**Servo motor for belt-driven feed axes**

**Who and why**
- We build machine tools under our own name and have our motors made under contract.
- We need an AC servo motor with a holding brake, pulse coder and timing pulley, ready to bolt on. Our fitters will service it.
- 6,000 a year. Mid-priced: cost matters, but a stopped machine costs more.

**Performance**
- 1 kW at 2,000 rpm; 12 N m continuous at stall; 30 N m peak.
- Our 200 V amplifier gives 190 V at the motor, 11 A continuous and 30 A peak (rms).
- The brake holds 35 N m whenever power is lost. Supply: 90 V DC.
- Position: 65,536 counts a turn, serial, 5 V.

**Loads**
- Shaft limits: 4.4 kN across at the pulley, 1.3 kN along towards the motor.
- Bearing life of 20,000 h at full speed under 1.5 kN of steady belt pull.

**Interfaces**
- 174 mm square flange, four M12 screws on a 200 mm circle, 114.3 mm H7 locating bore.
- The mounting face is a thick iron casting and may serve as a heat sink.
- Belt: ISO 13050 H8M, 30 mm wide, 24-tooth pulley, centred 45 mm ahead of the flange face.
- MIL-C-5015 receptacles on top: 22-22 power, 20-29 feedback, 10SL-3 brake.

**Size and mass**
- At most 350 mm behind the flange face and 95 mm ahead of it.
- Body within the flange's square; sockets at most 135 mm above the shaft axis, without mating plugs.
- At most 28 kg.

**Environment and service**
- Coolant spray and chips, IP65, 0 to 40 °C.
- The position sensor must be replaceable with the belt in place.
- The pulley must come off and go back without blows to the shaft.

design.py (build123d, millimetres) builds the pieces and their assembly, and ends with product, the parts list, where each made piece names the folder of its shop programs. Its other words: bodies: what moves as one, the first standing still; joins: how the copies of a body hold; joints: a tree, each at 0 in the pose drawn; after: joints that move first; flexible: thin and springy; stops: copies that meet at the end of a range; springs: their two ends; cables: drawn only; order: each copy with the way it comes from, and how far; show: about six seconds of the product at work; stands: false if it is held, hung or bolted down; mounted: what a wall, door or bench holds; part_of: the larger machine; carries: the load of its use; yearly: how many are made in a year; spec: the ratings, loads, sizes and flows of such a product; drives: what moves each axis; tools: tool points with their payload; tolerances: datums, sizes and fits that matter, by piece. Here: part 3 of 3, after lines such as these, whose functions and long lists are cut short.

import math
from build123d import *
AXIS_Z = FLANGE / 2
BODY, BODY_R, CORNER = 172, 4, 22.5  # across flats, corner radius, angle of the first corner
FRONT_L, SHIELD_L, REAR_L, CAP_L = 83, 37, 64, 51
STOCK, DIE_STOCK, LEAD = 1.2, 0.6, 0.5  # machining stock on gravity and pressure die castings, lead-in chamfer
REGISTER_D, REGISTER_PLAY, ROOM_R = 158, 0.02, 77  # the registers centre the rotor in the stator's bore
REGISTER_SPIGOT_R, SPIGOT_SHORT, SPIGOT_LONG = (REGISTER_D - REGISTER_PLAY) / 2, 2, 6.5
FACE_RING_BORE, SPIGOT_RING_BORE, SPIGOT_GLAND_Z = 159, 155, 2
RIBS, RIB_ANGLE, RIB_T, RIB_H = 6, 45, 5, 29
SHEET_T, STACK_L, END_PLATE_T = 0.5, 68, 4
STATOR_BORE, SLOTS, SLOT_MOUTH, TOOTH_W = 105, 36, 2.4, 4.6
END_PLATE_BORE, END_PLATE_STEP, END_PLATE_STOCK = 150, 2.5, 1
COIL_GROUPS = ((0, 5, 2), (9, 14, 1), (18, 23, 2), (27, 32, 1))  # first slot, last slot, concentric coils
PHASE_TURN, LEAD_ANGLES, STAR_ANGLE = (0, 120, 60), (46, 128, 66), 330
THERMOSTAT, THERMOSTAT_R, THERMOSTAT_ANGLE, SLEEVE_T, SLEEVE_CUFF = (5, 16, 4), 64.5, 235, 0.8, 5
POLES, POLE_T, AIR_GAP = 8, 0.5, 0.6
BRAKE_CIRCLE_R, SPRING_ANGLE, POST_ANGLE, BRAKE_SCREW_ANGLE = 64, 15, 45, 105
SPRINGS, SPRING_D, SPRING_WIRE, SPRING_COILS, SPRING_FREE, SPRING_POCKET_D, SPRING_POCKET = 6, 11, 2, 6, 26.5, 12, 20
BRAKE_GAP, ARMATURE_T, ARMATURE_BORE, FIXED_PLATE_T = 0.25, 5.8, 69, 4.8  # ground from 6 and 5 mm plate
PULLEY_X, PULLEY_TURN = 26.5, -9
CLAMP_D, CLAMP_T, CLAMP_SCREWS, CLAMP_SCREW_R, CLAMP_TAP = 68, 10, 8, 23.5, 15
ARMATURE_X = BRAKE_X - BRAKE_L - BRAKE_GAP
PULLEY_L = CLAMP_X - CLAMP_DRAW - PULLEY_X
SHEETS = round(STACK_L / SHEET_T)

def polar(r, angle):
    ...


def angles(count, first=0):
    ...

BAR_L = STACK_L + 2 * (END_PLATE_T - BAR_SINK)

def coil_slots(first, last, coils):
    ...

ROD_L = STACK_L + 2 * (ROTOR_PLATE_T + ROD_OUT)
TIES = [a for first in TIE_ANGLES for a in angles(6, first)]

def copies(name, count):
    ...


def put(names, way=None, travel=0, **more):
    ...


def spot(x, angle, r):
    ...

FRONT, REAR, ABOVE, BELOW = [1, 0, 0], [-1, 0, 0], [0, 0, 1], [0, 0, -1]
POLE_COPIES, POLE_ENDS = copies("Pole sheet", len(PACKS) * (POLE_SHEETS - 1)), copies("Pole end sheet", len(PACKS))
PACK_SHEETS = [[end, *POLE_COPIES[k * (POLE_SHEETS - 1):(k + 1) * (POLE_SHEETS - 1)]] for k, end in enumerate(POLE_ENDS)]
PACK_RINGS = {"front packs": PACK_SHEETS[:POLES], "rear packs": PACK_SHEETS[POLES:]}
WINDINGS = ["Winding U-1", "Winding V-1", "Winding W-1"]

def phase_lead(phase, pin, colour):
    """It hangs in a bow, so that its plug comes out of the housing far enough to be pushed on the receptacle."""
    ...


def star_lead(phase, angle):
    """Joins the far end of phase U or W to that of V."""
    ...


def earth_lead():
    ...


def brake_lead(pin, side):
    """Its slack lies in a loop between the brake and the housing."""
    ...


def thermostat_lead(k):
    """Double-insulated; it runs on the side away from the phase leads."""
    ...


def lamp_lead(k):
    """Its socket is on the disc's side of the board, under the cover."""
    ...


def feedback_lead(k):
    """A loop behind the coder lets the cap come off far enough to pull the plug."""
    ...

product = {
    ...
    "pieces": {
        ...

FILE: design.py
        "Reticle": {"bought": "glass reticle 7 x 7 x 0.7, matched to the code disc", "material": "glass", "finish": "clear", "grams": 0.1},
        "Coder LED": {"bought": "collimated infrared LED for encoders, TO-46 lens can, beam within 2 degrees, 20 mA", "finish": "steel", "grams": 0.4},
        "Earth lug": {"bought": "ring terminal M4, 1.5 to 2.5 mm2", "material": "copper", "finish": "brass", "grams": 1},
        "Power receptacle": {"bought": "receptacle MS3102A 22-22P, 4 pins with rear posts, 46 A 500 V", "finish": "#23261f paint", "grams": 55},
        "Brake receptacle": {"bought": "receptacle MS3102A 10SL-3P, 3 pins with rear posts, 13 A 500 V", "finish": "#2b2e24 paint", "grams": 12},
        "Power plug": {"bought": "keyed plug, 4 crimp sockets for 2 mm2, 35 A 500 V", "material": "PBT-GF30 V0", "finish": "white plastic", "grams": 9},
        "Brake plug": {"bought": "keyed plug, 3 crimp sockets, 5 A 250 V", "material": "PBT-GF30 V0", "finish": "white plastic", "grams": 2},
        "Feedback receptacle": {"bought": "receptacle MS3102A 20-29P, 17 pins, 13 A", "finish": "#33372a paint", "grams": 45},
        **{name: {"bought": size, "finish": "blackened steel"} for name, size in (
            ("Front bolt", "ISO4762 M6x120"), ("Shield bolt", "ISO4762 M6x40"), ("Rear bolt", "ISO4762 M6x55"), ("Post screw", "ISO4762 M6x35"),
            ("Brake screw", "ISO4762 M5x25"), ("Pulley screw", "ISO4762 M4x25"), ("Cap screw", "ISO4762 M4x16"), ("Coder screw", "ISO4762 M4x12"),
            ("Keeper screw", "ISO7380 M4x12"), ("Guide screw", "ISO7380 M3x8"), ("Power screw", "ISO7045 M3x20"), ("Brake receptacle screw", "ISO7045 M3x16"),
            ("Feedback screw", "ISO7045 M3x10"))},
        "Feedback nut": {"bought": "ISO4032 M3"},
        "Board screw": {"bought": "ISO7045 M3x12"},
        "Earth screw": {"bought": "ISO7045 M4x8"},
        "Earth washer": {"bought": "DIN137 M4"},
        "Cap washer": {"bought": "ISO7089 M4", "finish": "blackened steel"},
        "Coder washer": {"bought": "ISO7089 M4", "finish": "blackened steel"},
        "Sealing washer": {"bought": "NYLON M3", "finish": "black plastic"},
    },
    "bodies": {
        "frame": ["Front housing-1"],
        "rotor": ["Shaft-1", "Dowel-3", *copies("Rotor plate", 2), "Middle disc-1", *copies("Rotor rod", POLES), *POLE_COPIES, *POLE_ENDS, *copies("Magnet", POLES),
                  "Front bearing inner-1", "Rear bearing inner-1", "Circlip-1", "Key-1", "Brake hub-1", "Hub circlip-1", "Brake disc-1", *copies("Lining", 2),
                  "Coupling-1", "Coder shaft-1", *copies("Coder bearing inner", 2), "Coder wave washer-1", "Coder clip-1", "Code disc-1",
                  "Pulley-1", "Guide flange-1", *copies("Guide screw", 4), *copies("Taper ring outer", 2), *copies("Taper ring inner", 2),
                  "Pulley cap-1", *copies("Pulley screw", CLAMP_SCREWS)],
        "armature": ["Armature-1"],
    },
    # the screws of pulley, keeper and brake are set with thread-locking compound, which isn't listed
    "joins": [
        # a TIG seam in each open corner fuses every sheet to the bar below it, and varnish bonds and seals the whole stator; one partner is listed for each piece
        *[["Stator plate-1", bar, "weld"] for bar in copies("Stator bar", 8)],
        *[["Stator plate-2", bar, "weld"] for bar in copies("Stator bar", 8)],
        *[[seam, bar, "weld"] for seam, bar in zip(copies("Corner seam", 8), copies("Stator bar", 8))],
        *[[sheet, f"Stator bar-{k % 8 + 1}", "weld"] for k, sheet in enumerate(copies("Stator sheet", SHEETS))],
        *[[dowel, plate, "press"] for dowel, plate in zip(copies("Dowel", 2), copies("Stator plate", 2))],
        *[[winding, f"Slot liner-{(slot + turn * SLOTS // 360) % SLOTS + 1}", "glue"] for winding, turn in zip(WINDINGS, PHASE_TURN) for group in COIL_GROUPS for slot in coil_slots(*group)],
        *[[liner, f"Stator sheet-{k * SHEETS // SLOTS + 1}", "glue"] for k, liner in enumerate(copies("Slot liner", SLOTS))],
        *[[wedge, liner, "glue"] for wedge, liner in zip(copies("Slot wedge", SLOTS), copies("Slot liner", SLOTS))],
        *[[paper, "Winding V-1", "glue"] for paper in (*copies("Inner phase paper", 2), *copies("Outer phase paper", 2))],
        *[[tie, "Winding U-1" if a % 90 < 50 else "Winding W-1", "tie"] for tie, a in zip(copies("Lacing", 2 * len(TIES)), 2 * TIES)],
        ["Thermostat-1", "Thermostat sleeve-1", "glue"],
        ["Thermostat sleeve-1", "Winding V-1", "glue"],
        ["Label-1", f"Stator sheet-{SHEETS // 2}", "glue"],
        # resin bonds packs, rods, magnets and plates into one core, which is shrunk on the shaft; one partner is listed for each piece
        *[[rod, plate, "press"] for rod in copies("Rotor rod", POLES) for plate in copies("Rotor plate", 2)],
        *[[sheet, f"Rotor rod-{k % POLES + 1}", "glue"] for k, pack in enumerate(PACK_SHEETS) for sheet in pack],
        *[[magnet, "Rotor plate-1", "glue"] for magnet in copies("Magnet", POLES)],
        ["Middle disc-1", "Rotor rod-1", "glue"],
        # the brake hub's fit is light: its key carries the torque, and a circlip keeps it against the collar
        *[["Shaft-1", hub, "press"] for hub in ("Dowel-3", *copies("Rotor plate", 2), "Brake hub-1", "Front bearing inner-1", "Rear bearing inner-1")],
        ["Oil seal-1", "Front housing-1", "press"],
        ["Grommet-1", "Rear housing-1", "press"],
        ["Coder grommet-1", "Coder base-1", "press"],
        ["Brake coil-1", "Brake body-1", "glue"],
        *[[post, "Brake body-1", "press"] for post in copies("Brake post", 3)],
        *[[lining, "Brake disc-1", "glue"] for lining in copies("Lining", 2)],
        # the coder's spindle slides through its bearings, and is bonded while the wave washer preloads them
        *[["Coder shaft-1", ring, "glue"] for ring in copies("Coder bearing inner", 2)],
        *[[ring, "Coder base-1", "glue"] for ring in copies("Coder bearing outer", 2)],
        # disc and reticle are centred on the track under a microscope before their glue sets
        ["Code disc-1", "Coder shaft-1", "glue"],
        ["Reticle-1", "Coder base-1", "glue"],
        ["Coder LED-1", "Coder base-1", "glue"],
        *[[f"{name} plug-1", f"{name} receptacle-1", "press"] for name in ("Power", "Brake")],
        *[[ring, "Shaft-1", "press"] for ring in copies("Taper ring inner", 2)],
        *[[ring, "Pulley-1", "press"] for ring in copies("Taper ring outer", 2)],
        *[[inner, outer, "press"] for inner, outer in zip(copies("Taper ring inner", 2), copies("Taper ring outer", 2))],
    ],
    "joints": [
        {"name": "brake", "type": "slide", "on": "frame", "moves": "armature", "at": [ARMATURE_X, 0, AXIS_Z], "axis": FRONT, "range": [0, BRAKE_GAP]},
        {"name": "shaft", "type": "hinge", "on": "frame", "moves": "rotor", "at": [0, 0, AXIS_Z], "axis": FRONT, "after": {"brake": BRAKE_GAP}},
    ],
    "stops": [{"joint": "brake", "at": BRAKE_GAP, "between": ["Armature-1", "Brake body-1"]}, {"joint": "brake", "at": 0, "between": ["Armature-1", "Lining-1"]}],

    "springs": [{"copy": spring, "from": ["armature", spot(ARMATURE_X, a, BRAKE_CIRCLE_R)], "to": ["frame", spot(ARMATURE_X + BRAKE_GAP + SPRING_POCKET, a, BRAKE_CIRCLE_R)]}
                for spring, a in zip(copies("Brake spring", SPRINGS), angles(SPRINGS, SPRING_ANGLE))],
    # Supplies, all from the cabinet, which also holds their fuses and the stop circuit:
    #   200 V three-phase from the servo amplifier, 9.8 A at stall, 26.5 A peak: power receptacle and its plug, U, V, W (pins A, B, C) to the star winding, earth (pin D) to its own screw; all four 2 mm2, FEP 600 V 200 C
    #   90 V DC, 0.6 A from the brake rectifier, cut by the stop relay: brake receptacle and its plug, two leads to the coil
    #   5 V, 0.2 A from the amplifier: feedback receptacle, six leads (5 V, 0 V, data pair, request pair) to J1 of the coder board
    #   on the board: the thermostat's two leads to J2, behind reinforced insulation from the winding; the LED's two leads to J3, red (anode) to pin 1
    "cables": [
        phase_lead(0, 0, "red"), phase_lead(1, 3, "white"), phase_lead(2, 2, "black"), earth_lead(),
        star_lead(0, STAR_ANGLE - 11), star_lead(2, STAR_ANGLE + 11),
        brake_lead(0, 1), brake_lead(2, -1),
        *[thermostat_lead(k) for k in range(2)],
        *[lamp_lead(k) for k in range(2)],
        *[feedback_lead(k) for k in range(6)],
    ],
    "drives": [{"joint": "shaft", "by": ["Winding U-1", "Magnet-1"], "rated": 12, "peak": 30, "speed": 12000, "brake": True}],
    "tools": [{"on": "Pulley-1", "at": [PULLEY_X + PULLEY_L / 2, 0, AXIS_Z], "payload_kg": 450}],
    "order": [
        {"group": "sensor", "steps": [put("Thermostat sleeve-1"), put("Thermostat-1", [0, *polar(1, THERMOSTAT_ANGLE - 90)], 25)]},
        {"group": "stator", "steps": [
            put("Stator plate-1"),
            put(copies("Stator bar", 8), REAR, 10),
            *[put(sheet, REAR, BAR_L) for sheet in copies("Stator sheet", SHEETS)],
            put("Stator plate-2", REAR, 10),
            *[put(seam, [0, *polar(1, a)], 5) for seam, a in zip(copies("Corner seam", 8), angles(8, CORNER))],
            put("Dowel-1", FRONT, 10),  # after both ends are faced
            put("Dowel-2", REAR, 10),
            put(copies("Slot liner", SLOTS), REAR, 80),
            put("Winding W-1", in_place="wound"),
            put("Outer phase paper-1", FRONT, 30),
            put("Outer phase paper-2", REAR, 30),
            put("Winding V-1", in_place="wound"),
            put("Inner phase paper-1", FRONT, 30),
            put("Inner phase paper-2", REAR, 30),
            put(copies("Slot wedge", SLOTS), REAR, 110),  # the inserter draws each phase in together with its wedges; they are listed once
            put("Winding U-1", in_place="wound"),
            put(copies("Lacing", 2 * len(TIES)), in_place="tied"),
            put("@sensor", REAR, 10)]},
        # the die stacks each pack itself, one sheet a stroke; eight packs stand in a comb, which squares the magnets' gaps, and go on the rods together
        *[{"group": name, "steps": [put(list(layer), REAR if k else None, POLE_T) for k, layer in enumerate(zip(*packs))]} for name, packs in PACK_RINGS.items()],
        {"group": "core", "steps": [
            put("Rotor plate-1"),
            put(copies("Rotor rod", POLES), REAR, 15),
            put("@front packs", REAR, ROD_L),
            put("Middle disc-1", REAR, 50),
            put("@rear packs", REAR, 50),
            put(copies("Magnet", POLES), REAR, 80),
            put("Rotor plate-2", REAR, 15)]},
        # the rotor is magnetised, then balanced to G2.5 by drilling its plates
        {"group": "rotor", "steps": [
            put("Shaft-1"),
            put("Dowel-3", ABOVE, 15),
            put("@core", REAR, 140),
            put("Key-1", ABOVE, 15),
            put("Brake hub-1", FRONT, 170),
            put("Hub circlip-1", FRONT, 150),
            put(["Rear bearing inner-1", "Rear bearing outer-1"], REAR, 25)]},
        {"group": "shield", "steps": [put("Shield-1"), put("Stator O-ring-1", REAR, 10), put("Shield O-ring-1", FRONT, 10)]},
        {"group": "rear end", "steps": [
            put("Rear housing-1"),
            put("Stator O-ring-2", FRONT, 10),
            put("Wave washer-1", FRONT, 60),
            put("Earth lug-1", FRONT, 60),
            put("Earth washer-1", FRONT, 60),
            put("Earth screw-1", FRONT, 65)]},
        {"group": "friction disc", "steps": [put("Brake disc-1"), put("Lining-1", FRONT, 10), put("Lining-2", REAR, 10)]},
        {"group": "front end", "steps": [
            put("Front housing-1"),
            put("Brake body-1", REAR, 60),
            put(copies("Brake screw", 3), REAR, 65),
            put("Brake coil-1", REAR, 50),
            put(copies("Brake post", 3), REAR, 35),
            put(copies("Brake spring", SPRINGS), REAR, 50),
            put("Armature-1", REAR, 30),
            put("@friction disc", REAR, 25),  # on a centring plug, until the springs clamp it
            put("Fixed plate-1", REAR, 20),
            put(copies("Post screw", 3), REAR, 45)]},
        {"group": "spindle", "steps": [put("Coder shaft-1"), put("Code disc-1", REAR, 10)]},
        {"group": "coder", "steps": [
            put("Coder base-1"),
            put("Coder LED-1", FRONT, 30),
            put("Reticle-1", REAR, 10),
            put("Coder grommet-1", REAR, 30),
            put(["Coder bearing inner-2", "Coder bearing outer-2"], FRONT, 25),
            put("Coder spacer-1", FRONT, 20),
            put(["Coder bearing inner-1", "Coder bearing outer-1"], FRONT, 15),
            put("@spindle", REAR, 40),
            put("Coder wave washer-1", FRONT, 15),
            put("Coder clip-1", [0, -1, 0], 45),
            put("Coder board-1", REAR, 10),
            put("Coder cover-1", REAR, 30),
            put(copies("Board screw", 3), REAR, 15)]},
        # each plug hangs out of its way in the housing, and is pushed on before the receptacle is lowered
        *[{"group": f"{name.lower()} socket", "steps": [put(f"{name} receptacle-1"), put(f"{name} plug-1", BELOW, 10)]} for name in ("Power", "Brake")],
        {"group": "cap", "steps": [
            put("Cap-1"),
            put("Feedback gasket-1", ABOVE, 10),
            put("Feedback receptacle-1", ABOVE, 20),
            put(copies("Sealing washer", 4), ABOVE, 25),
            put(copies("Feedback screw", 4), ABOVE, 30),
            put(copies("Feedback nut", 4), BELOW, 15)]},
        {"group": "pulley", "steps": [put("Pulley-1"), put("Guide flange-1", REAR, 10), put(copies("Guide screw", 4), REAR, 12)]},
        put("@stator"),
        put("@shield", FRONT, 40),
        put(copies("Shield bolt", 4), FRONT, 55),
        put("@rotor", REAR, 310),
        put("@rear end", REAR, 60),  # it waits 60 short while the two plugs are passed out through its holes
        put(copies("Rear bolt", 4), REAR, 80),
        put("Grommet-1", REAR, 12),
        put("@front end", FRONT, 170),  # on a guide sleeve in the bearing's seat; the register enters first, and the shaft is turned until the spline follows
        put(copies("Front bolt", 4), FRONT, 135),
        put(["Front bearing inner-1", "Front bearing outer-1"], FRONT, 115),
        put("Circlip-1", FRONT, 95),
        put("Keeper-1", FRONT, 95),
        put(copies("Keeper screw", RIBS), FRONT, 30),
        put("Oil seal-1", FRONT, 90),
        put(["Power gasket-1", "Brake gasket-1"], ABOVE, 10),
        put(["Power block-1", "Brake block-1"], ABOVE, 10),
        put(["Power gasket-2", "Brake gasket-2"], ABOVE, 10),
        put("@power socket", ABOVE, 30),
        put("@brake socket", ABOVE, 25),
        put([*copies("Power screw", 4), *copies("Brake receptacle screw", 4)], ABOVE, 40),
        put("Coupling-1", REAR, 25),
        put("@coder", REAR, 20),
        put(copies("Coder washer", 4), REAR, 35),
        put(copies("Coder screw", 4), REAR, 40),  # tightened once direct current from U to V has pulled the rotor to a pole, and the coder is turned to its index
        put("Cap gasket-1", REAR, 40),
        put("@cap", REAR, 60),
        put(copies("Cap washer", 4), REAR, 55),
        put(copies("Cap screw", 4), REAR, 65),
        put("Label-1", ABOVE, 10),
        put("@pulley", FRONT, 60),
        *[put([f"Taper ring outer-{k}", f"Taper ring inner-{k}"], FRONT, 40) for k in (1, 2)],
        put("Pulley cap-1", FRONT, 25),
        put(copies("Pulley screw", CLAMP_SCREWS), FRONT, 30),
    ],
    "show": [
        {"move": {"brake": BRAKE_GAP}, "seconds": 0.4},
        {"move": {"shaft": 720}, "seconds": 2.4},
        {"move": {"shaft": 810}, "seconds": 0.6},
        {"move": {"shaft": 900}, "seconds": 0.6},
        {"move": {"shaft": 0}, "seconds": 2},
        {"move": {"brake": 0}, "seconds": 0.4},
    ],
    "carries": [{"on": ["Pulley-1"], "newtons": 4400}],
    "tolerances": {
        "Front housing": {"features": [{"at": [REGISTER_D / 2, 0, SPIGOT_LONG / 2 - FRONT_L], "size": "H7"}]},
        "Stator plate": {"features": [{"at": [REGISTER_D / 2, 0, END_PLATE_T - END_PLATE_STEP / 2], "size": "H7"}]},
        "Shield": {"features": [{"at": [REGISTER_SPIGOT_R, 0, z], "size": "h6"} for z in (SPIGOT_LONG - 2 * LEAD, SPIGOT_GLAND_Z / 2, -SHIELD_L - SPIGOT_SHORT / 2)]},
        "Rear housing": {"features": [{"at": [REGISTER_SPIGOT_R, 0, SPIGOT_SHORT / 2], "size": "h6"}]},
    },
    "stands": False,
    "mounted": ["Front housing-1"],
    "part_of": "machine tool feed axis",
    "spec": {
        "grams": 25000,
        "volts": 200, "watts": 1000, "ip": 65,
        "mates": [["Front housing-1", "PCD 200"]],
        "loads": [{"joint": "shaft", "newton_metres": 35}, {"on": "Pulley-1", "newtons": 1300, "way": REAR}],
    },
}
